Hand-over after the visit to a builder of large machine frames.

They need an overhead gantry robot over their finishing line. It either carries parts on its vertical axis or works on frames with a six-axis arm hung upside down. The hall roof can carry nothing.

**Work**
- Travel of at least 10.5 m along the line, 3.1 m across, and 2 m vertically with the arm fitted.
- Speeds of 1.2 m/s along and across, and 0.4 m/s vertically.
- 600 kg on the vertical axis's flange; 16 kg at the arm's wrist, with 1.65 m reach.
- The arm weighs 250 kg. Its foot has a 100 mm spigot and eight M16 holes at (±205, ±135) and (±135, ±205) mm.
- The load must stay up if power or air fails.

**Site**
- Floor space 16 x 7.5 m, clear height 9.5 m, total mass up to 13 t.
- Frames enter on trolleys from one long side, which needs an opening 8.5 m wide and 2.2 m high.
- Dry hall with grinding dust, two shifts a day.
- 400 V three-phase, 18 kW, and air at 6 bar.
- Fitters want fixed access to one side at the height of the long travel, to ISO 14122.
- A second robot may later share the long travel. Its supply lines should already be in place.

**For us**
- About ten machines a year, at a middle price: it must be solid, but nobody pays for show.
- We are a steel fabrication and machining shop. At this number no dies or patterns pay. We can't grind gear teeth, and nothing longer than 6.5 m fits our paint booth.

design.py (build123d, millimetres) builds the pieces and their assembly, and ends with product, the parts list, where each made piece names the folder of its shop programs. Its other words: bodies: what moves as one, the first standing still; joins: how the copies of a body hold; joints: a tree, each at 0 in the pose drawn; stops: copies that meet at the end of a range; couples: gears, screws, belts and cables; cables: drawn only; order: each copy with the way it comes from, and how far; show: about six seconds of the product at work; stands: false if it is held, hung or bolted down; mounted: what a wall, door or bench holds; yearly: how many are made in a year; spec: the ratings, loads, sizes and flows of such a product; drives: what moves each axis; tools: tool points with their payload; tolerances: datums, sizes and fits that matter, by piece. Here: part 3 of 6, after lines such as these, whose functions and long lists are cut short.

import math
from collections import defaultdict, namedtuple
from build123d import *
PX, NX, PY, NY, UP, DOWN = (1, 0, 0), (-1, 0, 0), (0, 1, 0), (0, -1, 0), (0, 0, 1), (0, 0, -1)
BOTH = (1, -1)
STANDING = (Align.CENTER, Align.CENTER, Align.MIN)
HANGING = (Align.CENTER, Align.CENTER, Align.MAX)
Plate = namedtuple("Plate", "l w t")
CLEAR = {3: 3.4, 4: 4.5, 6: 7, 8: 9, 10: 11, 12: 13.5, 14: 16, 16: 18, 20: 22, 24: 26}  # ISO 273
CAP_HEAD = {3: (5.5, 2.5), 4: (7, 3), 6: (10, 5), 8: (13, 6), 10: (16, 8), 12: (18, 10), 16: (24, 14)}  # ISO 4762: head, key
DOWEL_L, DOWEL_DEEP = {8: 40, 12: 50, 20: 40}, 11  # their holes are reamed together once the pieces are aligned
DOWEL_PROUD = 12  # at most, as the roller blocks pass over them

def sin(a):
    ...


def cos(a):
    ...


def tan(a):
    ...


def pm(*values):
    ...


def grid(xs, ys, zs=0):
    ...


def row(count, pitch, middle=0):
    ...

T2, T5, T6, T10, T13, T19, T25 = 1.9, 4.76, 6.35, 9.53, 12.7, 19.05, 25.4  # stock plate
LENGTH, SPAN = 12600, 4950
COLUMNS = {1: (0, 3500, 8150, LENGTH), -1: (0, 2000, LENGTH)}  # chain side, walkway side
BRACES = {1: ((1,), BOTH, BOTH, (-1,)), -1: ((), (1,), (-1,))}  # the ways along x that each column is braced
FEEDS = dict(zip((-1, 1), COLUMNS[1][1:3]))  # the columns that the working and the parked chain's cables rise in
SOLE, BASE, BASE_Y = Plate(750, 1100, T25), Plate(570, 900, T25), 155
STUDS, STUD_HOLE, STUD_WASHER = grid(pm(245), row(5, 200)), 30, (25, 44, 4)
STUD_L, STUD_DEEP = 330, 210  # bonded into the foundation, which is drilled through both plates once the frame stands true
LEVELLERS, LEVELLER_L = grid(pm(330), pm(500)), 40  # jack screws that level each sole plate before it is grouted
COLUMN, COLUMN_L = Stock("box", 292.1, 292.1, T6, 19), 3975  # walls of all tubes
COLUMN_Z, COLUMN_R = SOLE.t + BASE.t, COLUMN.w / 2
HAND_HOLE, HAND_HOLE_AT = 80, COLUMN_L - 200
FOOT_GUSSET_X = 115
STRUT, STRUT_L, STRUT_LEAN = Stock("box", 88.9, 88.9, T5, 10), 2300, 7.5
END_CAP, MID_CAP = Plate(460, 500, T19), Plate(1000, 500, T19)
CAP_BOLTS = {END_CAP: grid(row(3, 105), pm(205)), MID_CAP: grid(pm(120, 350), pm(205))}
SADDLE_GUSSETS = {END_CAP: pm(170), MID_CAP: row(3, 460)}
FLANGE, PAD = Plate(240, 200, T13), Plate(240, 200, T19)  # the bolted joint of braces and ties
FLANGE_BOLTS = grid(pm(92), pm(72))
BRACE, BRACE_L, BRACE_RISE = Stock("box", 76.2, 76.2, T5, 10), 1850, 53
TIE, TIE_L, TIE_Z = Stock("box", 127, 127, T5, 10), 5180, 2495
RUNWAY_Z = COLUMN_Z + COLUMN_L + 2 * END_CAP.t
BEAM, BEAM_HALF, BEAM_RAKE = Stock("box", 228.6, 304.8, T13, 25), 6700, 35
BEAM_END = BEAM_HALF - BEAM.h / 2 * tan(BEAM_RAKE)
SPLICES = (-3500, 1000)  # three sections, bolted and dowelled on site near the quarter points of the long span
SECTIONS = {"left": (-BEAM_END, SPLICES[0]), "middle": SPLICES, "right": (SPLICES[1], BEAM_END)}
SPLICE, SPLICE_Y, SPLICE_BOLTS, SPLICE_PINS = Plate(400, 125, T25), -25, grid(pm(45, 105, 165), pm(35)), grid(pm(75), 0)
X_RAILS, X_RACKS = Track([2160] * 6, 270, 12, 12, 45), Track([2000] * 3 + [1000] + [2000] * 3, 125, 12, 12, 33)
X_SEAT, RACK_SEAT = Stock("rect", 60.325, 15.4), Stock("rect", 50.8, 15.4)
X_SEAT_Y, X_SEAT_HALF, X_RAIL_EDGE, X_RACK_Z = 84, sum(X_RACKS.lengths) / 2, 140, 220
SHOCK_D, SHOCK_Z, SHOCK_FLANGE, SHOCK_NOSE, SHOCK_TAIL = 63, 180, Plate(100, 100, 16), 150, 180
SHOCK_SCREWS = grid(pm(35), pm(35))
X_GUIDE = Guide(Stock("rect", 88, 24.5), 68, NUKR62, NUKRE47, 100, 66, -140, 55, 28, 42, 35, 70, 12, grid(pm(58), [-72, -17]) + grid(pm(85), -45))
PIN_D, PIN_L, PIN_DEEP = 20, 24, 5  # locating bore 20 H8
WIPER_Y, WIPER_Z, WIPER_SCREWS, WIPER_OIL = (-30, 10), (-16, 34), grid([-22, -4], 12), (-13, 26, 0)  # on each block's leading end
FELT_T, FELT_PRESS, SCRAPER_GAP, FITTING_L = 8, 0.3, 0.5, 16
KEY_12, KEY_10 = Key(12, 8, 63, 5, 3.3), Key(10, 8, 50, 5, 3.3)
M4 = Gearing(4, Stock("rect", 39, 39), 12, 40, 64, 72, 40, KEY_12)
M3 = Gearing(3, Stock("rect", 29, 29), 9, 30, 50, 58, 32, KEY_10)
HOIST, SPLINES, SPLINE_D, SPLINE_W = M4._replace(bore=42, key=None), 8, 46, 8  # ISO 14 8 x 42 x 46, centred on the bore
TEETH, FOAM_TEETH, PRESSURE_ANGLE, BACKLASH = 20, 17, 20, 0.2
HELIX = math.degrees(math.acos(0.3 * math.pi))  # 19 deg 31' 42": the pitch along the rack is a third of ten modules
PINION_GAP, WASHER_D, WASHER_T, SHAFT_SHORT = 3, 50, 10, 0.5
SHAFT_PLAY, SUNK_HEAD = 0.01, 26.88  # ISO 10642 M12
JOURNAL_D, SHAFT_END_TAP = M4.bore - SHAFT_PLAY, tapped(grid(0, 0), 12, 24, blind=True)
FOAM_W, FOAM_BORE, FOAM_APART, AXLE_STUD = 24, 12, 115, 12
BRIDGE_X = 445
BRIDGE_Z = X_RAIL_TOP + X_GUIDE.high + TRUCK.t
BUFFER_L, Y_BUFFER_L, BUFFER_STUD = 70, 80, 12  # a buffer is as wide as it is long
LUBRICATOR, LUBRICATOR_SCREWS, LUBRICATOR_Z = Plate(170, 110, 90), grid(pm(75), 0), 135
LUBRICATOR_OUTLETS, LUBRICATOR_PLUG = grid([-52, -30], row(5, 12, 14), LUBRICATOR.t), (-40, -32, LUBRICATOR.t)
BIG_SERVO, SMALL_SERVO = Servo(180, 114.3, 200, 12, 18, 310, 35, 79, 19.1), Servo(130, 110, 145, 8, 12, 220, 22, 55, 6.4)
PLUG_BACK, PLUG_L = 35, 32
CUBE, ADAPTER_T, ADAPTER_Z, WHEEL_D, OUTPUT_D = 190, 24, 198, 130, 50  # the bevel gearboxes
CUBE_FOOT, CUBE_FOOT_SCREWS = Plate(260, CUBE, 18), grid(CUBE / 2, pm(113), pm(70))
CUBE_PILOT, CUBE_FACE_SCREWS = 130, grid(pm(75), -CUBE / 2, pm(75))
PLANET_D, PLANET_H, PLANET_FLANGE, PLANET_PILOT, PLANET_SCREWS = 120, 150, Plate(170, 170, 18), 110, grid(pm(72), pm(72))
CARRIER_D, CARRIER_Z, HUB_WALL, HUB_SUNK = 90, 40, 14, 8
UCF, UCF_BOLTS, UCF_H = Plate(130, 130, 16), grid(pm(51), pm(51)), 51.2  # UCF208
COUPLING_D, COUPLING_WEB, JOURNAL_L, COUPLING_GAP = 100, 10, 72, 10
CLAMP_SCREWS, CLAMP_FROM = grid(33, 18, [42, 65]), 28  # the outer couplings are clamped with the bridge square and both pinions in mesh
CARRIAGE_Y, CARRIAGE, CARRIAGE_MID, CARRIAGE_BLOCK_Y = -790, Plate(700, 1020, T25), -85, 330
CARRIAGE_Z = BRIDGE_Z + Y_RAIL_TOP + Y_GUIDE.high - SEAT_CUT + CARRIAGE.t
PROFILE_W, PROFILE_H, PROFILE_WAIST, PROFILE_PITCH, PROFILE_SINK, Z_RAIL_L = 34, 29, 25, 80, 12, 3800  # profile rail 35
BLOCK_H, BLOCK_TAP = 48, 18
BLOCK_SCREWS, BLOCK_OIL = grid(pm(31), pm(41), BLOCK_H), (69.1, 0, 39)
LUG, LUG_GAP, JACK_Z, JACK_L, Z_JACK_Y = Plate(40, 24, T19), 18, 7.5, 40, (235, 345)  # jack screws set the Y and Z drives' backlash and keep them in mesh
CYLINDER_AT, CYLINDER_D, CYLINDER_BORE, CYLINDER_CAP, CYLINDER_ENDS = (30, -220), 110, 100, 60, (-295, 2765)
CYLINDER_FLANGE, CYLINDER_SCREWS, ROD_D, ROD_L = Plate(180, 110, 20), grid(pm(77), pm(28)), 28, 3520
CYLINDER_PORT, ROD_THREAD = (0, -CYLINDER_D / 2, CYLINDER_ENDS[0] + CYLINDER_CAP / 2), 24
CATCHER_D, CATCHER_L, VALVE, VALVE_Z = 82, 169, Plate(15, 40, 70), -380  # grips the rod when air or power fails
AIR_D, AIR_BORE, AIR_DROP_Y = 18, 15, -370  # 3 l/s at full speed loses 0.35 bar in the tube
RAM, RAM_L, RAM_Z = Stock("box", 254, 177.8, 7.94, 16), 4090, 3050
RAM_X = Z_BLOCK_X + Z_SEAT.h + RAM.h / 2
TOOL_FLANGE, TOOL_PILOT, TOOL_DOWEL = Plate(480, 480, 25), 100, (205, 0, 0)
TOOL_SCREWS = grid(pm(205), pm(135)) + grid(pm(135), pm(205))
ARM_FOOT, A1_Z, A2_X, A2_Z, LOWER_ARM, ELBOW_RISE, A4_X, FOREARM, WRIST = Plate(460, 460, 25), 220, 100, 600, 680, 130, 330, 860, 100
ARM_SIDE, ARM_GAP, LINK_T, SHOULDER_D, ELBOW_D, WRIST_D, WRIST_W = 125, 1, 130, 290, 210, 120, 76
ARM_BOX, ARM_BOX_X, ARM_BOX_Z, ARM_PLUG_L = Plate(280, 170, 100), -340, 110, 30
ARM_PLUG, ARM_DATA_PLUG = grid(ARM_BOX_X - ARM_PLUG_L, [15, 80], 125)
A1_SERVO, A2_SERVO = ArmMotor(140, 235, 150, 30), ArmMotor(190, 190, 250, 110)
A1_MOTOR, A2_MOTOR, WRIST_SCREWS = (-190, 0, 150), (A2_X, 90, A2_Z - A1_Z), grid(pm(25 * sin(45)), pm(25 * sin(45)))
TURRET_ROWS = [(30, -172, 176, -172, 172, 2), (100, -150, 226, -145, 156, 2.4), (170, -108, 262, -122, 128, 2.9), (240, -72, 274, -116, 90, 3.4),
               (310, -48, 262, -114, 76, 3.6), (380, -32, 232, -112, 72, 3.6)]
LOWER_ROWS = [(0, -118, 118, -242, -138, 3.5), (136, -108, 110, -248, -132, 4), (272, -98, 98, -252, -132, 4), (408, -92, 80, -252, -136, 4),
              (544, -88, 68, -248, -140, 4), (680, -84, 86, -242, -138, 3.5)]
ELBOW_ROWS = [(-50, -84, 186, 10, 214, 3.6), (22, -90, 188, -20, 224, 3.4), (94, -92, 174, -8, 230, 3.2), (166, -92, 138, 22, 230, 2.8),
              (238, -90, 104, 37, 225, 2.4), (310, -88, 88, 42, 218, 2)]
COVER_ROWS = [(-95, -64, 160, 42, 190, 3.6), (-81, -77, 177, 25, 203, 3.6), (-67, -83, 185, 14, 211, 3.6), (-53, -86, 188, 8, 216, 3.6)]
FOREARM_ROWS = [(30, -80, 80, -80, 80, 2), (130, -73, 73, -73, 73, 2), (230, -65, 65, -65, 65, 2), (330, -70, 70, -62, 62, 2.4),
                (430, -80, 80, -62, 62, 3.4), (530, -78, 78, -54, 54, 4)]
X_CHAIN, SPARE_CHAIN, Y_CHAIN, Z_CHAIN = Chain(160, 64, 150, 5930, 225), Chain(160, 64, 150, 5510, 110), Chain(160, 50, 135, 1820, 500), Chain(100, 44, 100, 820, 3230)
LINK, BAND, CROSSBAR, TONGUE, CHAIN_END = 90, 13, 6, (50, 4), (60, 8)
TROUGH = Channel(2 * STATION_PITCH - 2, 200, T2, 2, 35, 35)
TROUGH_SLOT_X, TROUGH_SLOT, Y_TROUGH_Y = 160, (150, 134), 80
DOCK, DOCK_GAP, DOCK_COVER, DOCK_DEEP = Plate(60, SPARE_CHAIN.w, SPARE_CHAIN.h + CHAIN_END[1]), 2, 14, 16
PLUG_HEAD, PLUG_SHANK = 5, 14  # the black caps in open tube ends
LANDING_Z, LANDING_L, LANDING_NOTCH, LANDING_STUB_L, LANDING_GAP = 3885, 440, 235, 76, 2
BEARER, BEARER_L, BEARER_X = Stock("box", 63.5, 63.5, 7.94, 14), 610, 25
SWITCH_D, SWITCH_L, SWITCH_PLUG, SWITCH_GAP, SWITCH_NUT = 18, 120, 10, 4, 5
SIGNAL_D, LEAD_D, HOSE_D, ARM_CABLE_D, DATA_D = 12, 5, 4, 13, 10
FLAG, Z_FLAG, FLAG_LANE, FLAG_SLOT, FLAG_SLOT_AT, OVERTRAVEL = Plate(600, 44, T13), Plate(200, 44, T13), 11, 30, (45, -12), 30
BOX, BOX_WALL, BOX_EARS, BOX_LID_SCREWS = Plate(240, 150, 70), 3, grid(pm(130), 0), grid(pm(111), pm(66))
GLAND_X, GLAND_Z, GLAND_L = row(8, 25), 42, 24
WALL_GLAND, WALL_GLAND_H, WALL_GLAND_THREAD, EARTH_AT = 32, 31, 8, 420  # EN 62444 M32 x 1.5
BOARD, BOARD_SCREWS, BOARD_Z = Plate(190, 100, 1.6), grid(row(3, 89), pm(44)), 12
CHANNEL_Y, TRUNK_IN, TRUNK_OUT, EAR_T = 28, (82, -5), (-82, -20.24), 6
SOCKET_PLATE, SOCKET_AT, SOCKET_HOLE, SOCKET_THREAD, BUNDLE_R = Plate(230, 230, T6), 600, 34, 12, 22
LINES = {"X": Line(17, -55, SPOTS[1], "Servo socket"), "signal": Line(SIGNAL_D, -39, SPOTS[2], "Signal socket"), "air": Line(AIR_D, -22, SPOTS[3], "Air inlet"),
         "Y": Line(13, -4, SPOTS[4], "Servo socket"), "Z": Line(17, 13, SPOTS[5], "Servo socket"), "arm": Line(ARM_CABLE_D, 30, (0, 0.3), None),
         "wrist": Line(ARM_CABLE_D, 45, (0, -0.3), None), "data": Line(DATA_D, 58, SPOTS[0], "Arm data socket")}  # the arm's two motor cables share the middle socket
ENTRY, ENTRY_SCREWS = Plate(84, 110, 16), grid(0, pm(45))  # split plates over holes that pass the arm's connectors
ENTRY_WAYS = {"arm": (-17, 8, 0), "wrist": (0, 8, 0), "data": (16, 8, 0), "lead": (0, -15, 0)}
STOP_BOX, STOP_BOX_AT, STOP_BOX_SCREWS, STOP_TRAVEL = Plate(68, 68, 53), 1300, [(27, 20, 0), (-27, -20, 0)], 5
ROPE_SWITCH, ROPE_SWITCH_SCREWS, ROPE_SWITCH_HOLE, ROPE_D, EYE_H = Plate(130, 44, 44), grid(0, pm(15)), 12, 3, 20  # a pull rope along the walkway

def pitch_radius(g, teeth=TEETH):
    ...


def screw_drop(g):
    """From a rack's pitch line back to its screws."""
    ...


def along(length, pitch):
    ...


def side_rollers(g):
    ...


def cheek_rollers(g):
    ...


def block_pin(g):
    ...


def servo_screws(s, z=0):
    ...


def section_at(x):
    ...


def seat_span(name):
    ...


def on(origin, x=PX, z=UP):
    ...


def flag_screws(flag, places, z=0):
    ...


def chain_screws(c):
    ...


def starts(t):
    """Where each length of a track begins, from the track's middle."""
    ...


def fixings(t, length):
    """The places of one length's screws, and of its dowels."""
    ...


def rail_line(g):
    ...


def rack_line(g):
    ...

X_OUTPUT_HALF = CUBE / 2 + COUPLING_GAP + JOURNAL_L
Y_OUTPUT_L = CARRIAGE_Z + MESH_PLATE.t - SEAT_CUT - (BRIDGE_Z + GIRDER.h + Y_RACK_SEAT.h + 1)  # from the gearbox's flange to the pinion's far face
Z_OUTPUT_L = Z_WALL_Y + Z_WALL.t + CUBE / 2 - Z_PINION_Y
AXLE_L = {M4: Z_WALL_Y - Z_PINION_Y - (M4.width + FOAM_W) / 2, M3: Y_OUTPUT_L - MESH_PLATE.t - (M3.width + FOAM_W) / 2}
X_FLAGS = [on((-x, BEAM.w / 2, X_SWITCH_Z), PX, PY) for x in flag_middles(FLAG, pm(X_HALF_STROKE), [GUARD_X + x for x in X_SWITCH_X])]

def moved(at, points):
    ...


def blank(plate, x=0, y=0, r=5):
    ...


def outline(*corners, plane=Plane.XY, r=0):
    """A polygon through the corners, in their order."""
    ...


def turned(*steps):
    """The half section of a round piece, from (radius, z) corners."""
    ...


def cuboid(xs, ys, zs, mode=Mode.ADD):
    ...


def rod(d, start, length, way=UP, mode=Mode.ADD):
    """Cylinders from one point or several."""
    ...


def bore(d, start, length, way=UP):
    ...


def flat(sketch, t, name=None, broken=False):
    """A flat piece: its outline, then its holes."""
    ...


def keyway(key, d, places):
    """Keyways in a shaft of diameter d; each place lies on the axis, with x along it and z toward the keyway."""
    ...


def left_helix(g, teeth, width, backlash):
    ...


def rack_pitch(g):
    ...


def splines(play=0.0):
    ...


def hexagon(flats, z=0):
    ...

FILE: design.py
def make_servo_stator(s):
    """Housing with winding, brake and encoder cover; the flange lies on z = 0, the plug looks along +x."""
    half, corner = s.flange / 2, 0.24 * s.flange
    with BuildPart() as piece:
        extrude(blank(Plate(s.flange, s.flange, s.lug), r=10), s.lug)
        with BuildSketch(Plane.XY.offset(s.lug)) as body:
            Rectangle(s.flange, s.flange)
            chamfer(body.vertices(), corner + s.m)
        extrude(amount=s.length - s.lug - 2 * PLUG_BACK)
        rod(0.8 * s.flange, (0, 0, s.length), 2 * PLUG_BACK, DOWN)
        fillet(piece.edges().group_by(Axis.Z)[-1], 8)
        rod(28, (0, 0, s.length - PLUG_BACK), half + PLUG_L, PX)
        rod(s.pilot - 0.04, (0, 0, 0), 3, DOWN)
        bore(s.shaft + 0.06, (0, 0, -3), s.length - PLUG_BACK + 3.05)
        bore(0.55 * s.flange + 1, (0, 0, 2 * s.lug - 0.05), 0.36 * s.length + 0.1)
        bore(CLEAR[s.m], servo_screws(s), s.lug)
    return piece.part


def make_servo_rotor(s):
    with BuildPart() as piece:
        rod(s.shaft, (0, 0, -s.shaft_l), s.shaft_l + s.length - PLUG_BACK)
        chamfer(piece.edges().group_by(Axis.Z)[0], 1)
        rod(0.55 * s.flange, (0, 0, 2 * s.lug), 0.36 * s.length)
    return piece.part


def motor_adapter(s, low, top, neck):
    """The gearbox's neck and the flange that takes the servo."""
    rod(neck, (0, 0, low), top - low)
    extrude(Pos(0, 0, top) * blank(Plate(s.flange, s.flange, 0), r=10), ADAPTER_T, dir=DOWN)
    bore(s.pilot, (0, 0, top), 4, DOWN)
    bore(s.m, servo_screws(s, top), ADAPTER_T, DOWN)
    bore(12, hub_screw(s, top), s.flange, PY)  # the key reaches the clamp screw here


def input_profile(s, low, top, play=0.0):
    hub, deep, mouth = s.shaft / 2 + HUB_WALL + play, top - s.shaft_l - 10 - play, top if play else top - HUB_SUNK
    return turned((0, low), (s.shaft / 2 + play, low), (s.shaft / 2 + play, deep), (hub, deep), (hub, mouth), (0, mouth))


def hub_screw(s, top, y=6):
    """A point on the screw that draws the slit hub shut; its head bears at y = 6."""
    return [(s.shaft / 2 + 5, y, top - HUB_SUNK - 12)]


def input_shaft(s, low, top):
    """The input shaft with the hub that clamps the servo's shaft."""
    with BuildPart() as piece:
        revolve(input_profile(s, low, top))
        bore(s.shaft, (0, 0, top), s.shaft_l + 1, DOWN)
        cuboid((0, s.flange), pm(1), (top - s.shaft_l, top), Mode.SUBTRACT)
        bore(11, hub_screw(s, top), s.shaft, PY)
        bore(6.6, hub_screw(s, top), 6, NY)
        bore(6, hub_screw(s, top, 0), 14, NY)
    return piece.part


def make_bevel_input():
    return input_shaft(BIG_SERVO, WHEEL_D / 2 + BACKLASH, ADAPTER_Z)


def make_planetary_input():
    return input_shaft(SMALL_SERVO, CARRIER_Z + 30 + BACKLASH, PLANET_H)


def bevel_gearbox(through):
    """Output along y through the origin, input from above."""
    half = CUBE / 2
    with BuildPart() as piece:
        Box(CUBE, CUBE, CUBE)
        chamfer(piece.edges().filter_by(Axis.Y), 8)
        motor_adapter(BIG_SERVO, half, ADAPTER_Z, 150)
        if through:
            cuboid((half - CUBE_FOOT.t, half), pm(CUBE_FOOT.l / 2), pm(CUBE_FOOT.w / 2))
            bore(CLEAR[10], CUBE_FOOT_SCREWS, CUBE_FOOT.t, NX)
            cuboid((-half - 25, -half), pm(70), pm(70))  # cover of the second input
            bore(90, (-half - 25, 0, 0), 6, PX)
        else:
            rod(CUBE_PILOT - 0.04, (0, -half, 0), 15, NY)
            bore(12, CUBE_FACE_SCREWS, 22, PY)
        bore(OUTPUT_D + 0.06, (0, -CUBE, 0), CUBE * (2 if through else 1), PY)
        bore(WHEEL_D + 1, (0, -30.05, 0), 60.1, PY)
        revolve(input_profile(BIG_SERVO, 0, ADAPTER_Z, 0.03), mode=Mode.SUBTRACT)
    return piece.part


def make_x_gearbox():
    return bevel_gearbox(True)


def make_z_gearbox():
    return bevel_gearbox(False)


def x_output_keys():
    return [Plane((0, 0, z), x_dir=UP, z_dir=PX).location for z in pm(X_OUTPUT_HALF - JOURNAL_L / 2)]


def make_x_gearbox_output():
    with BuildPart() as piece:
        Cylinder(JOURNAL_D / 2, 2 * X_OUTPUT_HALF)
        Cylinder(OUTPUT_D / 2, 2 * (X_OUTPUT_HALF - JOURNAL_L))
        Cylinder(WHEEL_D / 2, 60)
        keyway(KEY_12, M4.bore, x_output_keys())
    return piece.part


def pinion_key(g):
    return Plane((0, 0, g.length / 2), x_dir=UP, z_dir=PX).location


def output_shaft(g, wheel_z, wheel_d):
    """A gearbox's output, in the coordinates of the pinion on it."""
    with BuildPart() as piece:
        rod(g.bore - SHAFT_PLAY, (0, 0, SHAFT_SHORT), g.length)
        rod(OUTPUT_D, (0, 0, g.length), wheel_z - g.length)
        rod(wheel_d, (0, 0, wheel_z - 30), 60)
        if g.key:
            keyway(g.key, g.bore, [pinion_key(g)])
        else:
            extrude(Pos(0, 0, SHAFT_SHORT) * splines(2 * SHAFT_PLAY), g.length)
            tip, lead = SPLINE_D / 2, (SPLINE_D - g.bore) / 2 + 1
            revolve(turned((tip - lead, SHAFT_SHORT), (tip, SHAFT_SHORT), (tip, SHAFT_SHORT + lead)), mode=Mode.SUBTRACT)  # lead-in
        bore(12, (0, 0, SHAFT_SHORT), SHAFT_END_TAP[0].tap_depth)
    return piece.part


def make_z_gearbox_output():
    return output_shaft(HOIST, Z_OUTPUT_L, WHEEL_D)


def make_y_gearbox_output():
    return output_shaft(M3, Y_OUTPUT_L + CARRIER_Z, CARRIER_D)


def make_y_gearbox():
    with BuildPart() as piece:
        extrude(blank(PLANET_FLANGE, r=10), PLANET_FLANGE.t)
        motor_adapter(SMALL_SERVO, 0, PLANET_H, PLANET_D)
        rod(PLANET_PILOT - 0.04, (0, 0, 0), 12, DOWN)
        rod(80, (0, 0, 0), Y_OUTPUT_L - M3.length - 3, DOWN)
        bore(CLEAR[10], PLANET_SCREWS, PLANET_FLANGE.t)
        bore(OUTPUT_D + 0.06, (0, 0, CARRIER_Z), Y_OUTPUT_L + CARRIER_Z, DOWN)
        bore(CARRIER_D + 1, (0, 0, CARRIER_Z - 30.05), 60.1)
        revolve(input_profile(SMALL_SERVO, CARRIER_Z, PLANET_H, 0.03), mode=Mode.SUBTRACT)
    return piece.part


def make_coupling(clamps=False):
    """Both hubs are keyed, or the one toward +z is slit and clamps its shaft at any angle."""
    half, r = JOURNAL_L + COUPLING_WEB / 2, COUPLING_D / 2
    side = [(r - 14, half), (r - 12, half - 2), (r - 12, 26), (r, 26), (r, 6), (r - 8, 6)]
    with BuildPart() as piece:
        revolve(turned((0, -half), *[(x, -z) for x, z in side], *reversed(side), (0, half)))
        if clamps:
            rod(COUPLING_D, (0, 0, half), half - CLAMP_FROM - 2, DOWN)
            cuboid((0, r), pm(1), (CLAMP_FROM, half), Mode.SUBTRACT)
            cuboid((0, r), pm(r), (CLAMP_FROM, CLAMP_FROM + 2), Mode.SUBTRACT)
            bore(CAP_HEAD[12][0] + 1, CLAMP_SCREWS, r, PY)
            bore(CLEAR[12], CLAMP_SCREWS, CLAMP_SCREWS[0][1], NY)
            bore(12, CLAMP_SCREWS, COUPLING_D, NY)
        for s in BOTH:
            bore(M4.bore, (0, 0, s * COUPLING_WEB / 2), JOURNAL_L, (0, 0, s))
        for s in BOTH[clamps:]:
            cuboid((0, M4.bore / 2 + KEY_12.hub), pm(KEY_12.w / 2), (s * COUPLING_WEB / 2, s * half), Mode.SUBTRACT)
    return piece.part


def make_flange_bearing():
    with BuildPart() as piece:
        extrude(blank(UCF, r=14), UCF.t)
        with Locations((0, 0, UCF.t)):
            Cone(49.5, 46, 20, align=STANDING)
        rod(7, (0, 0, 27), 56, NX)  # grease nipple
        bore(51.86, (0, 0, 0), UCF_H)
        bore(CLEAR[14], UCF_BOLTS, UCF.t)
    return piece.part


def make_flange_bearing_inner_ring():
    with BuildPart() as piece:
        rod(51.8, (0, 0, 2), UCF_H - 2)
        bore(M4.bore, (0, 0, 0), UCF_H)
    return piece.part


def make_foam_pinion(g):
    with BuildPart() as piece:
        add(left_helix(g, FOAM_TEETH, FOAM_W, BACKLASH))
        bore(FOAM_BORE + 0.1, (0, 0, 0), FOAM_W)
    return piece.part


def make_foam_axle(g):
    """In the coordinates of its foam pinion; it screws in by the M10 end."""
    seat = FOAM_W + AXLE_L[g]
    with BuildPart() as piece:
        revolve(turned((0, -3), (9, -3), (9, -0.1), (FOAM_BORE / 2, -0.1), (FOAM_BORE / 2, seat), (5, seat), (5, seat + AXLE_STUD), (0, seat + AXLE_STUD)))
        extrude(hexagon(19, FOAM_W + 0.1), AXLE_L[g] - 0.1)
    return piece.part


def make_lubricator():
    """Lies on its back; the outlets look along +z."""
    half = LUBRICATOR.l / 2
    with BuildPart() as piece:
        extrude(blank(LUBRICATOR, r=10), 6)
        cuboid((18 - half, -15), pm(LUBRICATOR.w / 2 - 5), (6, LUBRICATOR.t - 10))
        fillet(piece.edges().group_by(Axis.Z)[-1], 6)
        rod(72, (-15, 0, 42), half - 3, PX)  # cartridge
        rod(9, LUBRICATOR_OUTLETS, 10, DOWN)
        rod(14, LUBRICATOR_PLUG, 10, DOWN)
        bore(CLEAR[6], LUBRICATOR_SCREWS, 6)
    return piece.part


def make_oil_fitting():
    with BuildPart() as piece:
        Cylinder(6 / 2, 4.5, align=HANGING)
        extrude(hexagon(10), 5)
        Cylinder(4.8, FITTING_L, align=STANDING)
        Hole(1.5)
        bore(HOSE_D, (0, 0, FITTING_L), 12, DOWN)
    return piece.part


def profile_section(play=0.0):
    w, n, h = PROFILE_W / 2 + play, PROFILE_WAIST / 2 + play, PROFILE_H
    side = [(w, -play), (w, 0.45 * h), (n, 0.58 * h), (n, 0.68 * h), (w, 0.8 * h), (w, 0.95 * h + play), (w - 0.05 * h, h + play)]
    return outline(*side, *[(-y, z) for y, z in reversed(side)], plane=Plane.YZ)


def make_z_rail():
    with BuildPart() as piece:
        extrude(profile_section(), Z_RAIL_L, dir=PX)
        with Locations(*grid(along(Z_RAIL_L, PROFILE_PITCH), 0, PROFILE_H)):
            CounterBoreHole(CLEAR[8] / 2, 7, PROFILE_SINK, PROFILE_H)
    return piece.part


def make_z_rail_block():
    with BuildPart() as piece:
        cuboid(pm(52.9), pm(50), (BLOCK_H - BLOCK_TAP, BLOCK_H))
        cuboid(pm(52.9), pm(34), (7.5, BLOCK_H))
        cuboid(pm(BLOCK_OIL[0]), pm(33), (7.5, BLOCK_H - 2))  # end caps and seals
        extrude(profile_section(0.05), 70, both=True, mode=Mode.SUBTRACT)
        bore(10, BLOCK_SCREWS, BLOCK_TAP, DOWN)
        bore(6, BLOCK_OIL, 6, NX)
    return piece.part


def make_shock_absorber():
    """The flange lies on z = 0 and the plunger looks up."""
    r = SHOCK_D / 2
    with BuildPart() as piece:
        revolve(turned((0, -SHOCK_TAIL), (r - 4, -SHOCK_TAIL), (r, 4 - SHOCK_TAIL), (r, 50), (20, 50), (20, SHOCK_NOSE - 35), (r - 2, SHOCK_NOSE - 35),
                       (r - 2, SHOCK_NOSE - 4), (r - 6, SHOCK_NOSE), (0, SHOCK_NOSE)))
        extrude(blank(SHOCK_FLANGE, r=8), SHOCK_FLANGE.t)
        bore(CLEAR[10], SHOCK_SCREWS, SHOCK_FLANGE.t)
    return piece.part


def make_buffer(size):
    r = size / 2
    with BuildPart() as piece:
        Cylinder(r, size, align=STANDING)
        fillet(piece.edges().group_by(Axis.Z)[-1], 8)
        with Locations(*grid(0, 0, row(2, size / 3, size / 2))):
            Torus(r + 1, 4, mode=Mode.SUBTRACT)
        Cylinder(12 / 2, BUFFER_STUD, align=HANGING)
    return piece.part


def make_counterbalance_cylinder():
    low, top = CYLINDER_ENDS
    with BuildPart() as piece:
        rod(CYLINDER_D - 2, (0, 0, low), top - low)
        for z in (low, top - CYLINDER_CAP):
            extrude(Pos(0, 0, z) * blank(Plate(CYLINDER_D, CYLINDER_D, 0), r=30), CYLINDER_CAP)
        extrude(blank(CYLINDER_FLANGE), CYLINDER_FLANGE.t)
        rod(CATCHER_D, (0, 0, low), CATCHER_L, DOWN)  # the safety catcher
        cuboid((0, -CATCHER_D / 2 - VALVE.l), pm(VALVE.w / 2), row(2, VALVE.t, VALVE_Z))  # its release valve
        bore(CYLINDER_BORE, (0, 0, low + CYLINDER_CAP), top - low - 2 * CYLINDER_CAP)
        bore(ROD_D + 0.1, (0, 0, low - CATCHER_L), CATCHER_L + CYLINDER_CAP)
        bore(AIR_BORE, CYLINDER_PORT, 33, PY)
        bore(AIR_BORE, (0, -30, CYLINDER_PORT[2]), CYLINDER_CAP)
        bore(HOSE_D, (-CYLINDER_D / 2, 0, CYLINDER_PORT[2]), 27, PX)  # pilot air for the catcher
        bore(HOSE_D + 2, (-30, 0, CYLINDER_PORT[2] - HOSE_D), CYLINDER_CAP)
        bore(12, (0, 0, top), CYLINDER_CAP, DOWN)  # breather
        bore(CLEAR[10], CYLINDER_SCREWS, CYLINDER_FLANGE.t)
    return piece.part


def make_counterbalance_rod():
    with BuildPart() as piece:
        Cylinder(20 / 2, ROD_THREAD, align=HANGING)
        Cylinder(ROD_D / 2, ROD_L, align=STANDING)
        extrude(hexagon(30), 10)
        rod(CYLINDER_BORE - 0.1, (0, 0, ROD_L), 40)
    return piece.part


def chain_band(c, thick, over=0):
    """The side view of a chain: the bend lies round the origin, and both runs lead toward +x."""
    with BuildSketch(Plane.XZ) as sketch:
        Circle(c.r + thick / 2)
        Circle(c.r - thick / 2, mode=Mode.SUBTRACT)
        Rectangle(2 * c.r, 4 * c.r, align=(Align.MIN, Align.CENTER), mode=Mode.SUBTRACT)
        for z, run in ((-c.r, c.fixed), (c.r, c.moving)):
            with Locations((0, z)):
                Rectangle(run + over, thick, align=(Align.MIN, Align.CENTER))
    return sketch.sketch


def make_chain(c):
    """Two side bands with a pair of crossbars on each link, and a tongue at the fixed end."""
    joints = [Pos(k * LINK, 0, z) for z, run in ((-c.r, c.fixed), (c.r, c.moving)) for k in range(1, int((run - CHAIN_END[0]) / LINK + 0.8))]
    joints += [Rot(0, -a, 0) * Pos(0, 0, c.r) for a in (22.5, 67.5, 112.5, 157.5)]
    floor = -c.r - c.h / 2
    with BuildPart() as piece:
        extrude(chain_band(c, c.h), c.w / 2, both=True)
        extrude(chain_band(c, c.h - 2 * CROSSBAR, 1), c.w / 2 - BAND, both=True, mode=Mode.SUBTRACT)
        with Locations(*joints):
            Box(LINK / 2, c.w - 2 * BAND, c.h + 20, mode=Mode.SUBTRACT)
        cuboid((c.fixed, c.fixed + TONGUE[0]), pm(c.w / 2), (floor, floor + TONGUE[1]))
        bore(CLEAR[6], chain_anchor(c), TONGUE[1], DOWN)
    return piece.part


def chain_anchor(c):
    return grid(c.fixed + TONGUE[0] / 2, chain_screws(c), TONGUE[1] - c.r - c.h / 2)


def make_chain_end(c):
    """The moving end bracket: its back lies on z = 0, and its cheeks take the last link between them."""
    long, thick = CHAIN_END
    with BuildPart() as piece:
        cuboid(pm(long / 2), pm(c.w / 2 + 4), (-thick - c.h, 0))
        cuboid(pm(long / 2), pm(c.w / 2 + 0.1), (-thick - c.h, 0.1 - thick), Mode.SUBTRACT)
        bore(6, grid(0, chain_screws(c)), thick, DOWN)
    return piece.part


def make_docking_connector():
    """Stands on z = 0; the cables enter from +x, and the cover closes the contacts toward -x."""
    half = DOCK.l / 2
    with BuildPart() as piece:
        extrude(blank(DOCK), DOCK.t)
        fillet(piece.edges().group_by(Axis.Z)[-1], 3)
        cuboid(row(2, 2, DOCK_COVER - half), pm(DOCK.w / 2), (DOCK.t - 2, DOCK.t), Mode.SUBTRACT)
        for line in LINES.values():
            bore(line.d + 0.5, (half, line.lane, DOCK.t - SPARE_CHAIN.h / 2), DOCK_DEEP, NX)
        bore(6, grid(0, chain_screws(SPARE_CHAIN)), 10)
    return piece.part


def make_tube_plug(s):
    """Closes a square tube whose end lies on z = 0."""
    inside = s.w - 2 * s.wall + 0.04
    with BuildPart() as piece:
        extrude(blank(Plate(s.w, s.h, 0), r=s.r), PLUG_HEAD)
        chamfer(piece.edges().group_by(Axis.Z)[-1], 2)
        extrude(blank(Plate(inside, inside, 0), r=s.r - s.wall + 0.02), PLUG_SHANK, dir=DOWN)
        chamfer(piece.edges().group_by(Axis.Z)[0], 1)
        extrude(blank(Plate(inside - 6, inside - 6, 0), r=2), PLUG_SHANK, dir=DOWN, mode=Mode.SUBTRACT)
    return piece.part


def make_limit_switch():
    """The sensing face lies on z = 0."""
    with BuildPart() as piece:
        Cylinder(SWITCH_D / 2, SWITCH_L, align=STANDING)
        Cylinder(6, SWITCH_L + SWITCH_PLUG, align=STANDING)
    return piece.part


def make_junction_box():
    with BuildPart() as piece:
        extrude(blank(BOX, r=8), BOX.t)
        cuboid(pm(BOX.l / 2 + 20), pm(20), (0, 6))
        extrude(Pos(0, 0, BOX_WALL) * blank(Plate(BOX.l - 2 * BOX_WALL, BOX.w - 2 * BOX_WALL, 0)), BOX.t, mode=Mode.SUBTRACT)
        rod(14, BOX_LID_SCREWS, BOX.t)
        rod(7, BOARD_SCREWS, BOARD_Z)
        rod(21, grid(GLAND_X, BOX.w / 2, GLAND_Z), GLAND_L, PY)
        bore(SIGNAL_D + 0.5, grid(GLAND_X[::7], BOX.w / 2 - BOX_WALL, GLAND_Z), GLAND_L + BOX_WALL, PY)
        bore(LEAD_D + 0.5, grid(GLAND_X[1:7], BOX.w / 2 - BOX_WALL, GLAND_Z), GLAND_L + BOX_WALL, PY)
        bore(4, moved(Pos(0, 0, BOX.t), BOX_LID_SCREWS), 12, DOWN)
        bore(3, moved(Pos(0, 0, BOARD_Z), BOARD_SCREWS), 8, DOWN)
        bore(CLEAR[6], BOX_EARS, 6)
    return piece.part


def make_junction_box_lid():
    with BuildPart() as piece:
        extrude(blank(BOX, r=8), BOX_WALL)
        bore(CLEAR[4], BOX_LID_SCREWS, BOX_WALL)
    return piece.part


def make_distribution_board():
    return flat(blank(BOARD, r=3), BOARD.t, "distribution_board")


def make_panel_socket(m=25):
    with BuildPart() as piece:
        Cylinder(m / 2, SOCKET_THREAD, align=HANGING)
        extrude(hexagon(m + 5), 6)
        Cylinder(m / 2 + 1, 32, align=STANDING)
        bore(m - 4, (0, 0, 32), 20, DOWN)
    return piece.part


def make_cable_entry():
    """Its two halves are drawn as one"""
    with BuildPart() as piece:
        extrude(blank(ENTRY, r=30), ENTRY.t)
        for name, at in ENTRY_WAYS.items():
            bore((LINES[name].d if name in LINES else LEAD_D) + 0.5, at, ENTRY.t)
        with Locations(*moved(Pos(0, 0, ENTRY.t), ENTRY_SCREWS)):
            CounterBoreHole(CLEAR[6] / 2, 6, ENTRY.t - EAR_T)
    return piece.part


def make_air_inlet():
    with BuildPart() as piece:
        Cylinder(25 / 2, SOCKET_THREAD, align=HANGING)
        extrude(hexagon(30), 6)
        Cylinder(12, 30, align=STANDING)
        Hole(AIR_BORE / 2)
    return piece.part


def make_grommet(t):
    """Lines a hole in a wall that lies under z = 0."""
    r = HAND_HOLE / 2
    with BuildPart() as piece:
        revolve(turned((r - 4, -t - 3), (r + 3, -t - 3), (r + 3, -t), (r - 0.2, -t), (r - 0.2, 0), (r + 6, 0), (r + 6, 3), (r - 4, 3)))
    return piece.part


def make_edge_trim():
    """Lines a trough's cable entry."""
    long, wide = TROUGH_SLOT
    with BuildPart() as piece:
        extrude(blank(Plate(long - 0.4, wide - 0.4, 0), r=8), TROUGH.t)
        for z in (-2, TROUGH.t):
            extrude(Pos(0, 0, z) * blank(Plate(long + 6, wide + 6, 0), r=11), 2)
        extrude(blank(Plate(long - 6, wide - 6, 0)), 10, both=True, mode=Mode.SUBTRACT)
    return piece.part


def make_cable_gland():
    with BuildPart() as piece:
        Cylinder(17, WALL_GLAND_H, align=STANDING)
        fillet(piece.edges().group_by(Axis.Z)[-1], 5)
        extrude(hexagon(36), 7.4)
        extrude(hexagon(36, 8.4), 11.5)
        Cylinder(WALL_GLAND / 2, WALL_GLAND_THREAD, align=HANGING)
        Hole(21 / 2)
    return piece.part


def make_gland_plug():
    with BuildPart() as piece:
        Cylinder((LEAD_D + 0.54) / 2, 15, align=HANGING)
        Cylinder(5, 3, align=STANDING)
    return piece.part


def make_earth_stud():
    with BuildPart() as piece:
        rod(6, (0, 0, -8), 33)
        extrude(hexagon(17), 8)
        extrude(hexagon(10, 11), 5)
    return piece.part


def make_emergency_stop_box():
    with BuildPart() as piece:
        extrude(blank(STOP_BOX), STOP_BOX.t)
        rod(29.5, (0, 0, STOP_BOX.t), 11)
        bore(18.2, (0, 0, STOP_BOX.t + 11), 12 + STOP_TRAVEL, DOWN)
        bore(20, (0, 0, 0), 20)
        bore(CLEAR[4], STOP_BOX_SCREWS, BOX_WALL)
        bore(9, moved(Pos(0, 0, BOX_WALL), STOP_BOX_SCREWS), STOP_BOX.t)
    return piece.part


def make_emergency_stop_button():
    with BuildPart() as piece:
        rod(40, (0, 0, STOP_BOX.t + 20), 19)
        fillet(piece.edges().group_by(Axis.Z)[-1], 9)
        rod(18, (0, 0, STOP_BOX.t - 1), 21)
    return piece.part


def make_rope_switch():
    """The rope pulls along +x; the plunger is drawn as one with the case"""
    with BuildPart() as piece:
        extrude(blank(ROPE_SWITCH), ROPE_SWITCH.t)
        rod(12, (ROPE_SWITCH.l / 2, 0, ROPE_SWITCH.t / 2), EYE_H, PX)
        rod(20, (ROPE_SWITCH.l / 3, 0, ROPE_SWITCH.t), 8)  # reset button
        bore(ROPE_SWITCH_HOLE, (0, 0, 0), 20)
        with Locations(*moved(Pos(0, 0, ROPE_SWITCH.t), ROPE_SWITCH_SCREWS)):
            CounterBoreHole(CLEAR[4] / 2, 4.5, ROPE_SWITCH.t - BOX_WALL)
    return piece.part


def make_rope_eye():
    with BuildPart() as piece:
        Cylinder(6 / 2, 8, align=HANGING)
        Cylinder(6, EYE_H - 8, align=STANDING)
        rod(22, (-3, 0, EYE_H), 6, PX)
        bore(12, (-3, 0, EYE_H), 6, PX)
    return piece.part


# The arm is bought whole; each link has its origin on the axis that moves it.
def cast_section(u0, u1, v0, v1, fullness):
    """A smooth closed outline between these edges."""
    def rim(a):
        r = (abs(cos(a)) ** fullness + abs(sin(a)) ** fullness) ** (-1 / fullness)
        return ((u0 + u1 + (u1 - u0) * r * cos(a)) / 2, (v0 + v1 + (v1 - v0) * r * sin(a)) / 2, 0)

    angles = range(0, 360, 15)
    return Face(Wire([Edge.make_spline([Vector(rim(a)) for a in angles], periodic=True, parameters=list(range(len(angles) + 1)))]))


def cast_link(plane, rows):
    loft([plane.offset(d) * cast_section(*edges) for d, *edges in rows])


def screw_heads(plane, circle, count, m):
    """A ring of cap screws that stand on the plane."""
    with Locations(plane), PolarLocations(circle / 2, count, 180 / count):
        Cylinder(CAP_HEAD[m][0] / 2, m, align=STANDING)


def hub_face(at, way, d, count, m):
    """A reducer's output: a recess with its ring of screws and the centre cap."""
    floor = Plane(Vector(at) - Vector(way) * (m + 2), z_dir=way)
    bore(d, tuple(floor.origin), 2 * m, way)
    screw_heads(floor, d - 3 * m, count, m)
    rod(d / 2, tuple(floor.origin), m, way)


def barrel(d, ys, x=0, z=0):
    """A joint's drum about y, with rounded rims."""
    r, low, high = d / 2, min(ys), max(ys)
    drum = Solid.make_cylinder(r, high - low, Plane((x, low, z), z_dir=PY))
    add(drum.fillet(0.05 * d, drum.edges().filter_by(GeomType.CIRCLE)))


def make_arm_base():
    with BuildPart() as piece:
        with BuildSketch() as foot:
            Rectangle(ARM_FOOT.l, ARM_FOOT.w)
            chamfer(foot.vertices(), 60)
        extrude(amount=ARM_FOOT.t)
        with BuildSketch(Plane.XZ):
            with BuildLine():
                waist = ThreePointArc((200, ARM_FOOT.t), (172, 100), (176, A1_Z - 45))
                Polyline(waist @ 1, (188, A1_Z - 35), (188, A1_Z), (0, A1_Z), (0, ARM_FOOT.t), waist @ 0)
            make_face()
        revolve()
        for a in range(45, 360, 90):  # ribs to the foot's corners
            extrude(Rot(0, 0, a) * turned((160, ARM_FOOT.t), (270, ARM_FOOT.t), (160, A1_Z - 50)), 9, both=True)
        extrude(Plane.YZ * blank(Plate(200, 150, 0), 0, ARM_BOX_Z, 30), ARM_BOX_X + ARM_BOX.t)
        back = Plane.YZ.offset(ARM_BOX_X)
        extrude(back * blank(ARM_BOX, 0, ARM_BOX_Z, 40), ARM_BOX.t)  # connector box
        fillet(piece.edges().group_by(Axis.X)[0], 8)
        extrude(back * blank(Plate(ARM_BOX.l - 30, ARM_BOX.w - 30, 0), 0, ARM_BOX_Z, 26), -3)  # its cover
        rod(10, grid(ARM_BOX_X, pm(ARM_BOX.l / 2 - 35), row(2, ARM_BOX.w - 64, ARM_BOX_Z)), 8, NX)
        rod(70, ARM_PLUG, ARM_PLUG_L, PX)
        rod(28, ARM_DATA_PLUG, ARM_PLUG_L, PX)
        rod(TOOL_PILOT - 0.04, (0, 0, 0), 8, DOWN)
        bore(CLEAR[16], TOOL_SCREWS, ARM_FOOT.t)
        with BuildSketch(), Locations(TOOL_DOWEL):
            SlotOverall(16, 12.1)
        extrude(amount=ARM_FOOT.t, mode=Mode.SUBTRACT)
        bore(240.1, (0, 0, A1_Z), 60, DOWN)
        bore(280.1, (0, 0, A1_Z - 60), 30.05)  # race of the first axis
    return piece.part


def make_arm_turret():
    (x, _, seat), (_, side, rise) = A1_MOTOR, A2_MOTOR
    with BuildPart() as piece:
        revolve(turned((0, -60), (140, -60), (140, -30), (120, -30), (120, ARM_GAP), (192, ARM_GAP), (192, 45), (0, 45)))
        fillet(piece.edges().group_by(Axis.Z)[-1], 10)
        cast_link(Plane.XY, TURRET_ROWS)
        barrel(SHOULDER_D, (-ARM_SIDE, side), A2_X, rise)
        rod(A1_SERVO.flange, (x, 0, 10), seat - 20)  # the first motor's gear case and seat
        pad = Pos(x, 0, seat) * blank(Plate(A1_SERVO.flange + 14, A1_SERVO.flange + 14, 0), r=A1_SERVO.corner + 7)
        extrude(pad, 26, dir=DOWN)
        extrude(pad, 40, dir=UP, mode=Mode.SUBTRACT)
        bore(160.1, (A2_X, -ARM_SIDE, rise), 50, PY)
    return piece.part


def make_arm_motor(m):
    """Flange, ribbed housing, encoder cap and terminal box; it stands on z = 0."""
    lug, cap = 16, 45
    with BuildPart() as piece:
        extrude(blank(Plate(m.flange, m.flange, 0), r=m.corner), lug)
        with BuildSketch(Plane.XY.offset(lug)) as housing:
            Rectangle(m.w, m.w)
            chamfer(housing.vertices(), m.w / 4)
            with PolarLocations(m.w / 2, 4), GridLocations(0, m.w / 8, 1, 3):
                Rectangle(8, 6, mode=Mode.SUBTRACT)
        extrude(amount=m.length - lug - cap)
        rod(m.w - 12, (0, 0, m.length), cap, DOWN)
        fillet(piece.edges().group_by(Axis.Z)[-1], 12)
        cuboid((0, m.w / 2 + 12), pm(28), row(2, 50, m.length - cap))
    return piece.part


def make_arm_lower_link():
    near, far = -ARM_SIDE - ARM_GAP, -ARM_SIDE - LINK_T
    with BuildPart() as piece:
        cast_link(Plane.XY, LOWER_ROWS)
        barrel(SHOULDER_D - 10, (near, far))
        barrel(ELBOW_D, (near, far), z=LOWER_ARM)
        with BuildSketch(Plane.XZ.offset(-far)), Locations((-12, LOWER_ARM / 2 + 20)):  # sunk panel
            SlotOverall(400, 70, rotation=90)
        extrude(amount=-18, mode=Mode.SUBTRACT)
        hub_face((0, far, 0), NY, 200, 12, 10)
        hub_face((0, far, LOWER_ARM), NY, 136, 10, 8)
        rod(160, (0, near, 0), 50 + ARM_GAP, PY)
        rod(120, (0, near, LOWER_ARM), 50 + ARM_GAP, PY)
    return piece.part


def make_arm_elbow():
    with BuildPart() as piece:
        cast_link(Plane.YZ, ELBOW_ROWS)
        x, y0, y1, z0, z1, fullness = ELBOW_ROWS[0]
        extrude(Plane.YZ.offset(x) * cast_section(y0 + 4, y1 - 4, z0 + 4, z1 - 4, fullness), x - COVER_ROWS[-1][0], dir=NX)  # gasket
        cast_link(Plane.YZ, COVER_ROWS)  # over the elbow's and the wrist's motors
        barrel(ELBOW_D - 40, (-ARM_SIDE, 80))
        rod(192, (A4_X, 0, ELBOW_RISE), 34, NX)
        chamfer(piece.edges().group_by(Axis.X)[-1], 5)
        bore(120.1, (0, -ARM_SIDE, 0), 50, PY)
        bore(90.1, (A4_X, 0, ELBOW_RISE), 80, NX)
    return piece.part


def make_arm_forearm():
    reach, cheek = FOREARM - A4_X, 86
    with BuildPart() as piece:
        revolve(outline((-80, 0), (36, 0), (36, 82), (28, 90), (ARM_GAP, 90), (ARM_GAP, 45), (-80, 45)), Axis.X)
        cast_link(Plane.YZ, FOREARM_ROWS)
        barrel(WRIST_D, pm(cheek), reach)
        with BuildSketch(Plane.XZ), Locations((reach - 70, 0)):  # covers of the wrist's belts
            SlotCenterToCenter(140, 70)
        extrude(amount=cheek + 4, both=True)
        for s in BOTH:
            rod(10, grid(row(3, 70, reach - 70), s * cheek, pm(24)), 8, (0, s, 0))
        cuboid(row(2, WRIST_D + 24, reach), pm(WRIST_W / 2 + 0.05), pm(WRIST_D), Mode.SUBTRACT)  # the wrist's fork
        bore(50.1, (reach, -55, 0), 110, PY)
    return piece.part


def make_arm_wrist():
    with BuildPart() as piece:
        barrel(WRIST_D - 10, pm(WRIST_W / 2))
        rod(50, (0, -54.95, 0), 109.9, PY)
        rod(68, (0, 0, 0), WRIST - 15, PX)
        bore(40.1, (WRIST - 15, 0, 0), 25, NX)
    return piece.part


def make_arm_flange():  # ISO 9409-1-50-4-M6
    with BuildPart() as piece:
        Cylinder(63 / 2, 15 - ARM_GAP, align=HANGING)
        Cylinder(20, 40, align=HANGING)
        Cylinder(31.5 / 2, 6, align=HANGING, mode=Mode.SUBTRACT)
        bore(6, WRIST_SCREWS + [(25, 0, 0)], 10, DOWN)
    return piece.part


# ---------------------------------------------------------------- places, joins and the order of assembly
PLACES, BODIES, JOINS, JOINTS, COUPLES = defaultdict(list), defaultdict(list, frame=[]), [], [], []
ROLE = {}  # the copies that drives, stops and hoses name


def upright(corner, a, b, t=T13):
    """A rib whose legs run along a and b from the corner."""
    normal = Vector(a).cross(Vector(b))
    return on(Vector(corner) - normal * t / 2, a, normal)


def half_turn(side):
    return Rot(0, 0, 90 - 90 * side)


def point(at, p=(0, 0, 0)):
    return [round(v, 3) for v in (at * Pos(p)).position]


def direction(at, v=UP):
    return [round(c, 6) for c in (at * Pos(v)).position - at.position]

class Group:
    """What is put together aside, in a frame of its own."""

    def __init__(self, name, at=Location(), body="frame"):
        self.name, self.at, self.body, self.steps = name, at, body, []

    def copy(self, piece, place, body=None):
        PLACES[piece].append(self.at * place)
        name = f"{piece}-{len(PLACES[piece])}"
        BODIES[body or self.body].append(name)
        return name

    def step(self, names, way=UP, travel=600):
        self.steps.append({"put": names, "from": direction(self.at, way), "travel": travel})
        return names

    def put(self, piece, places, way=UP, travel=600, to=(), join="weld", body=None):
        names = [self.copy(piece, p, body) for p in (places if isinstance(places, list) else [places])]
        JOINS.extend([other, name, join] for name in names for other in to)
        return self.step(names, way, travel)

    def unit(self, parts, way=UP, travel=600):
        return self.step([self.copy(*part) for part in parts], way, travel)

    def screw(self, piece, seats, way=UP, body=None, *further):
        """Screws whose heads bear at the seats, and which come from that way."""
        names = [self.copy(piece, Plane(p, z_dir=way).location, body) for p in seats]
        self.steps.append({"put": names, "path": [direction(self.at, move) for move in (Vector(way) * (SCREWS[piece][2] + 10), *further)]})

    def fit(self, group, *moves):
        self.steps += [{"group": group.name, "steps": group.steps}, {"put": ["@" + group.name], "path": [direction(self.at, m) for m in moves]}]

    def hinge(self, name, place, axis=UP, carrier=None, **more):
        JOINTS.append({"name": name, "type": "hinge", "on": carrier or self.body, "moves": name, "at": point(self.at * place), "axis": direction(self.at * place, axis), **more})

    def mesh(self, rack_copy, g, teeth, face, axis):
        """The place of a pinion whose face lies at that point, turned so that its teeth stand in the rack's gaps."""
        at = self.at.inverse() * place_of(rack_copy)
        x, y, _ = (at.inverse() * Pos(face)).position
        p = rack_pitch(g)
        turn = ((y * tan(HELIX) - x + p / 2) % p - p / 2) / pitch_radius(g, teeth)
        return on(face, direction(at, (math.sin(turn), 0, -math.cos(turn))), axis)


def place_of(copy):
    piece, _, number = copy.rpartition("-")
    return PLACES[piece][int(number) - 1]


SCREWS = {f"Cap screw M{m}x{l}": ("ISO4762", m, l) for m, l in ((3, 8), (4, 10), (6, 16), (8, 16), (8, 25), (8, 30), (10, 30), (10, 40), (10, 45), (12, 40), (12, 45), (16, 45))}
SCREWS |= {f"Bolt M{m}x{l}": ("ISO4017", m, l) for m, l in ((14, 80), (16, 30), (16, 40), (16, 80), (20, 40))}
SCREWS |= {"Shaft end screw, thread lock": ("ISO10642", 12, 30), "Sheet screw, thread lock": ("ISO4762", 6, 12), "Bracket screw, thread lock": ("ISO4762", 12, 25)}
SCREWS |= {"Wiper screw, thread lock": ("ISO4762", 6, 20), "Jack screw, thread lock": ("ISO4026", 8, JACK_L), "Levelling screw": ("ISO4026", 20, LEVELLER_L)}
FLANGE_BOLT_GRAMS = {(8, 25): 17, (10, 30): 31, (12, 40): 57}
SCREWS |= {f"Flange bolt M{m}x{l}": (None, m, l) for m, l in FLANGE_BOLT_GRAMS}
WHEEL_WAY = {"X": PX, "Y": PY, "Z": DOWN}  # how a pinion or roller travels over its track as the axis counts up


def rolls_on_rack(joint, axis, wheel, rack_copy, g, teeth):
    sense = Vector(direction(place_of(rack_copy))).cross(Vector(WHEEL_WAY[axis])).dot(Vector(direction(place_of(wheel))))
    COUPLES.append({"follows": joint, "drive": axis, "ratio": round(sense) * math.degrees(1 / pitch_radius(g, teeth)), "between": [wheel, rack_copy]})


def flanged(site, group, tube, pads):
    """Welds a flange plate to the tube for each bolt pad; the function that it returns bolts them on."""
    for pad in pads:
        group.put("Flange plate", pad * Pos(0, 0, PAD.t), direction(pad, DOWN), to=tube)

    def bolt():
        for pad in pads:
            for s, pair in zip(BOTH, (FLANGE_BOLTS[::2], FLANGE_BOLTS[1::2])):
                site.screw("Bolt M16x30", moved(pad * Pos(0, 0, JOINT_T), pair), direction(pad), None, direction(pad, (0, 300 * s, 0)))
    return bolt


JOINT_T = PAD.t + FLANGE.t
BRACE_Z, BRACE_X = RUNWAY_Z - JOINT_T - BRACE_L * sin(BRACE_RISE), COLUMN_R + JOINT_T + BRACE_L * cos(BRACE_RISE)
BEARER_PAD = on((BEARER_X, -SPAN / 2 - COLUMN_R, LANDING_Z - BEARER.h / 2), UP, NY)
END_WAY = {0: -1, LENGTH: 1}


def cap_at(x):
    return END_CAP if x in END_WAY else MID_CAP


def column_pad(x, side, way, z):
    return on((x + way * COLUMN_R, side * SPAN / 2, z), UP, (way, 0, 0))


def beam_pad(x, side, way):
    return on((x + way * BRACE_X, side * SPAN / 2, RUNWAY_Z), PX, DOWN)


def stand_column(site, x, side, braces):
    g = Group(f"column {len(PLACES['Base plate']) + 1}", Pos(x, side * SPAN / 2) * half_turn(side))
    base = g.put("Base plate", Pos(0, BASE_Y, SOLE.t))
    tube = g.put("Feed column" if side > 0 and x in FEEDS.values() else "Column", on((0, 0, COLUMN_Z), UP, PY), to=base)
    for s in BOTH:
        g.put("Gusset", [upright((gx, s * COLUMN_R, COLUMN_Z), UP, (0, s, 0)) for gx in pm(FOOT_GUSSET_X)], (0, s, 0), to=base + tube)
    strut = on((0, COLUMN_R + STRUT_L * sin(STRUT_LEAN) + STRUT.h / 2 * cos(STRUT_LEAN), COLUMN_Z), (0, -sin(STRUT_LEAN), cos(STRUT_LEAN)), (0, -cos(STRUT_LEAN), -sin(STRUT_LEAN)))
    raker = g.put("Raking strut", strut, PY, to=base)
    g.put("Strut tip", strut * Pos(STRUT_L, 0, -STRUT.h / 2), (0, 1, 1), to=tube + raker)
    g.put("End cap" if x in END_WAY else "Mid cap", Pos(0, 0, COLUMN_Z + COLUMN_L), to=tube)
    pads = [("Column pad", column_pad(x, side, way, BRACE_Z)) for way in braces]
    pads += [("Bolt pad", column_pad(x, side, END_WAY[x], TIE_Z))] if x in END_WAY else []
    for piece, pad in pads + [("Bolt pad", BEARER_PAD)] * ((x, side) == (0, -1)):
        g.put(piece, g.at.inverse() * pad, direction(g.at.inverse() * pad), to=tube)
    foot = g.at * Pos(0, BASE_Y)
    site.put("Sole plate", foot)
    site.screw("Levelling screw", moved(foot * Pos(0, 0, LEVELLER_L), LEVELLERS))
    site.fit(g, (0, 0, 300))
    for piece, z in (("Anchor stud", STUD_L - STUD_DEEP), ("Washer M24", COLUMN_Z), ("Nut M24", COLUMN_Z + STUD_WASHER[2])):
        site.put(piece, [foot * Pos(sx, sy, z) for sx, sy, _ in STUDS], travel=STUD_L)


def runway_frame(side):
    return Pos(LENGTH / 2, side * SPAN / 2, RUNWAY_Z) * half_turn(side)


def lay(site, t, pieces, middle, line, way, thick, screw, sunk=0):
    """Lays a track on its seats, length by length, screws it down and dowels it; line: the y and z of its holes' mouths."""
    places, out = [middle * Pos(x, 0) for x in starts(t)], direction(middle, way)
    names = [name for piece, at in zip(pieces, places) for name in site.put(piece, at, out, 200)]
    site.screw(screw, [p for at, length in zip(places, t.lengths) for p in moved(at * Pos(Vector(way) * -sunk), grid(fixings(t, length)[0], *line))], out, None, Vector(out) * thick)
    for name, at, length in zip(names, places, t.lengths):
        pins = moved(at * Pos(Vector(way) * -max(thick + DOWEL_DEEP, DOWEL_L[t.pin] - DOWEL_PROUD)), grid(fixings(t, length)[1], *line))
        dowel(site, t.pin, pins, out, name)
    return names


def dowel(site, d, tips, way, holder):
    site.put(f"Dowel {d}x{DOWEL_L[d]}", [Plane(p, z_dir=way).location for p in tips], way, DOWEL_L[d] + 10, to=[holder], join="press")


def lay_rails(site, piece, g, t, middle, screw):
    return lay(site, t, [piece] * len(t.lengths), middle, rail_line(g), UP, g.rail.h, screw)


def lay_racks(site, piece, g, t, middle, screw):
    return lay(site, t, [piece if length == max(t.lengths) else "Short " + piece for length in t.lengths], middle, rack_line(g), PY, g.rack.w, screw, t.m + 1)


def fit_flags(g, piece, flag, places):
    g.put(piece, places, direction(places[0]), 50)
    g.screw("Flange bolt M8x25", flag_screws(flag, places, flag.t), direction(places[0]))


def fit_entry(g, at, spare=True):
    entry = g.put("Cable entry", at, direction(at), 50)
    g.screw("Cap screw M6x16", moved(at * Pos(0, 0, EAR_T), ENTRY_SCREWS), direction(at))
    if spare:
        g.put("Gland plug", at * Pos(ENTRY_WAYS["lead"]) * Pos(0, 0, ENTRY.t), direction(at), 30, to=entry, join="press")


def folder(piece):
    return piece.lower().replace(" ", "_")


def weld_section(side, name):
    g = Group(f"{name} section {len(PLACES[f'Runway {name} beam']) + 1}", runway_frame(side))
    beam = g.put(f"Runway {name} beam", Pos(SECTIONS[name][0], 0, BEAM.h / 2))
    for s in BOTH:
        out = (s * cos(BEAM_RAKE), 0, -sin(BEAM_RAKE))
        if section_at(s * BEAM_END) == name:
            g.put("Beam lid", on((s * BEAM_END, 0, BEAM.h / 2), (s * sin(BEAM_RAKE), 0, cos(BEAM_RAKE)), out), out, to=beam)
    start = seat_span(name)[0]
    g.put(f"{name.title()} rail seat", Pos(start, X_SEAT_Y, BEAM.h + X_SEAT.h / 2), to=beam)
    g.put(f"{name.title()} rack seat", on((start, -(BEAM.w + RACK_SEAT.h) / 2, X_RACK_Z + screw_drop(M4)), PX, NY), NY, to=beam)
    for column, braces in zip(COLUMNS[side], BRACES[side]):
        x = side * (column - LENGTH / 2)
        if section_at(x) == name:
            saddle = g.put("End saddle" if column in END_WAY else "Mid saddle", Pos(x, 0, -END_CAP.t), DOWN, to=beam)
            for s in BOTH:
                g.put("Gusset", [upright((x + dx, s * BEAM.w / 2, 0), (0, s, 0), UP) for dx in SADDLE_GUSSETS[cap_at(column)]], (0, s, 0), to=saddle + beam)
        for way in braces:
            if section_at(x + side * way * BRACE_X) == name:
                g.put("Bolt pad", g.at.inverse() * beam_pad(column, side, way), DOWN, to=beam)
    return g


def raise_runway(site, side):
    g = Group(("chain" if side > 0 else "walkway") + " side runway", runway_frame(side))
    g.fit(weld_section(side, "middle"), (0, 0, 600))
    for x, s, name in zip(SPLICES, (-1, 1), ("left", "right")):
        walls = [on((x, SPLICE_Y, z), (s, 0, 0), inward) for z, inward in ((0, UP), (BEAM.h, DOWN))]
        plates = g.put("Splice plate", [at * Pos(0, 0, BEAM.wall) for at in walls], (s, 0, 0))
        for at in walls:
            g.screw("Bolt M20x40", moved(at, [p for p in SPLICE_BOLTS if p[0] < 0]), direction(at, DOWN))
        g.fit(weld_section(side, name), (600 * s, 0, 0))
        for at, plate in zip(walls, plates):
            g.screw("Bolt M20x40", moved(at, [p for p in SPLICE_BOLTS if p[0] > 0]), direction(at, DOWN))
            dowel(g, PIN_D, moved(at * Pos(0, 0, BEAM.wall + SPLICE.t), SPLICE_PINS), direction(at, DOWN), plate)
    if side < 0:
        fit_flags(g, "Switch flag", FLAG, X_FLAGS)
    site.fit(g, (0, 0, 600))
    site.screw("Bolt M16x40", [p for x in COLUMNS[side] for p in moved(Pos(x, side * SPAN / 2, RUNWAY_Z), CAP_BOLTS[cap_at(x)])])
    rail = X_GUIDE.rail
    rails = lay_rails(site, "X rail", X_GUIDE, X_RAILS, g.at * Pos(0, X_RAIL_EDGE - rail.w / 2, BEAM.h + X_SEAT.h + rail.h / 2), "Cap screw M12x40")
    racks = lay_racks(site, "X rack", M4, X_RACKS, g.at * on((0, -BEAM.w / 2 - RACK_SEAT.h - M4.rack.w / 2, X_RACK_Z), PX, DOWN), "Cap screw M12x40")
    return rails[::side][0], racks[::side][0]


def brace_frame(site):
    for side in BOTH:
        for x, braces in zip(COLUMNS[side], BRACES[side]):
            for way in braces:
                g = Group(f"knee brace {len(PLACES['Knee brace']) + 1}")
                tube = g.put("Knee brace", Pos(x + way * (COLUMN_R + JOINT_T), side * SPAN / 2, BRACE_Z) * half_turn(way) * Rot(0, -BRACE_RISE, 0))
                bolt = flanged(site, g, tube, [column_pad(x, side, way, BRACE_Z), beam_pad(x, side, way)])
                site.fit(g, (0, -600 * side, 0))
                bolt()
    for x, way in END_WAY.items():
        g = Group(f"end tie {len(PLACES['End tie']) + 1}")
        middle = x + way * (COLUMN_R + JOINT_T + TIE.w / 2)
        tube = g.put("End tie", on((middle, -TIE_L / 2, TIE_Z), PY))
        for s in BOTH:
            g.put("Tie lid", on((middle, s * TIE_L / 2, TIE_Z), PX, (0, s, 0)), (0, s, 0), to=tube)
        bolt = flanged(site, g, tube, [column_pad(x, side, way, TIE_Z) for side in BOTH])
        site.fit(g, (600 * way, 0, 0))
        bolt()


def roller_name(r):
    return f"{'Eccentric' if r.throw else 'Track'} roller {r.d}"


def slide_on_block(site, axis, guide, at, middle, body, rail, locating, *moves):
    """A roller block with its rollers, and a wiper on the end away from the middle; only those on the locating rail have side rollers."""
    piece = f"{axis} roller block"
    g = Group(f"{piece} {len(PLACES[piece]) + 1}", at, body)
    g.put(piece, Location())
    seats = [(r, on(p, PX, NY), role) for r, p, role in zip((guide.load, guide.small), cheek_rollers(guide), ("load", "lower"))]
    seats += [(guide.small, on(p, PX, DOWN), role) for p, role in zip(side_rollers(guide), ("outer", "inner"))] * locating
    for r, place, role in seats:
        joint = f"{axis} {role} roller {len(PLACES[piece])}"
        _, ring = g.unit([(roller_name(r) + " stud", place), (roller_name(r) + " ring", place, joint)], direction(place), 200)
        g.put(f"Roller nut M{r.stud}, thread lock", place * on((0, 0, -guide.wall), PX, DOWN), direction(place, DOWN), 60)
        g.hinge(joint, place)
        if role == "load":
            COUPLES.append({"follows": joint, "drive": axis, "between": [ring, rail], "friction": True})
    s = 1 if (at.inverse() * middle).position.X < 0 else -1
    out, face = (s, 0, 0), on((s * (guide.half + FELT_T + T5), 0, 0), PY, PX)
    for part, start, t in (("Wiper felt", guide.half, FELT_T), ("Scraper" if locating else "Floating scraper", guide.half + FELT_T, T5)):
        g.put(part, on((s * (start + t / 2) - t / 2, 0, 0), PY, PX), out, 50)
    g.screw("Wiper screw, thread lock", moved(face, WIPER_SCREWS), out)
    ROLE.setdefault(("wipers", axis), []).extend(g.put("Oil fitting", on(moved(face, [WIPER_OIL])[0], PY, out), out, 30))
    site.fit(g, *moves)


def pin_and_screw(site, guide, blocks, plate, thick, screw, body):
    site.put("Locating pin", [at * Pos(block_pin(guide)) * Pos(0, 0, guide.high - PIN_DEEP) for at in blocks], travel=50, to=plate, join="press", body=body)
    site.screw(screw, [p for at in blocks for p in moved(at * Pos(0, 0, guide.high + thick), guide.screws)], body=body)


BRIDGE = Pos(BRIDGE_X, 0, BRIDGE_Z)
TROLLEY = Pos(BRIDGE_X, CARRIAGE_Y, CARRIAGE_Z)
RAM_FRAME = Pos(BRIDGE_X + RAM_X, CARRIAGE_Y, RAM_Z)
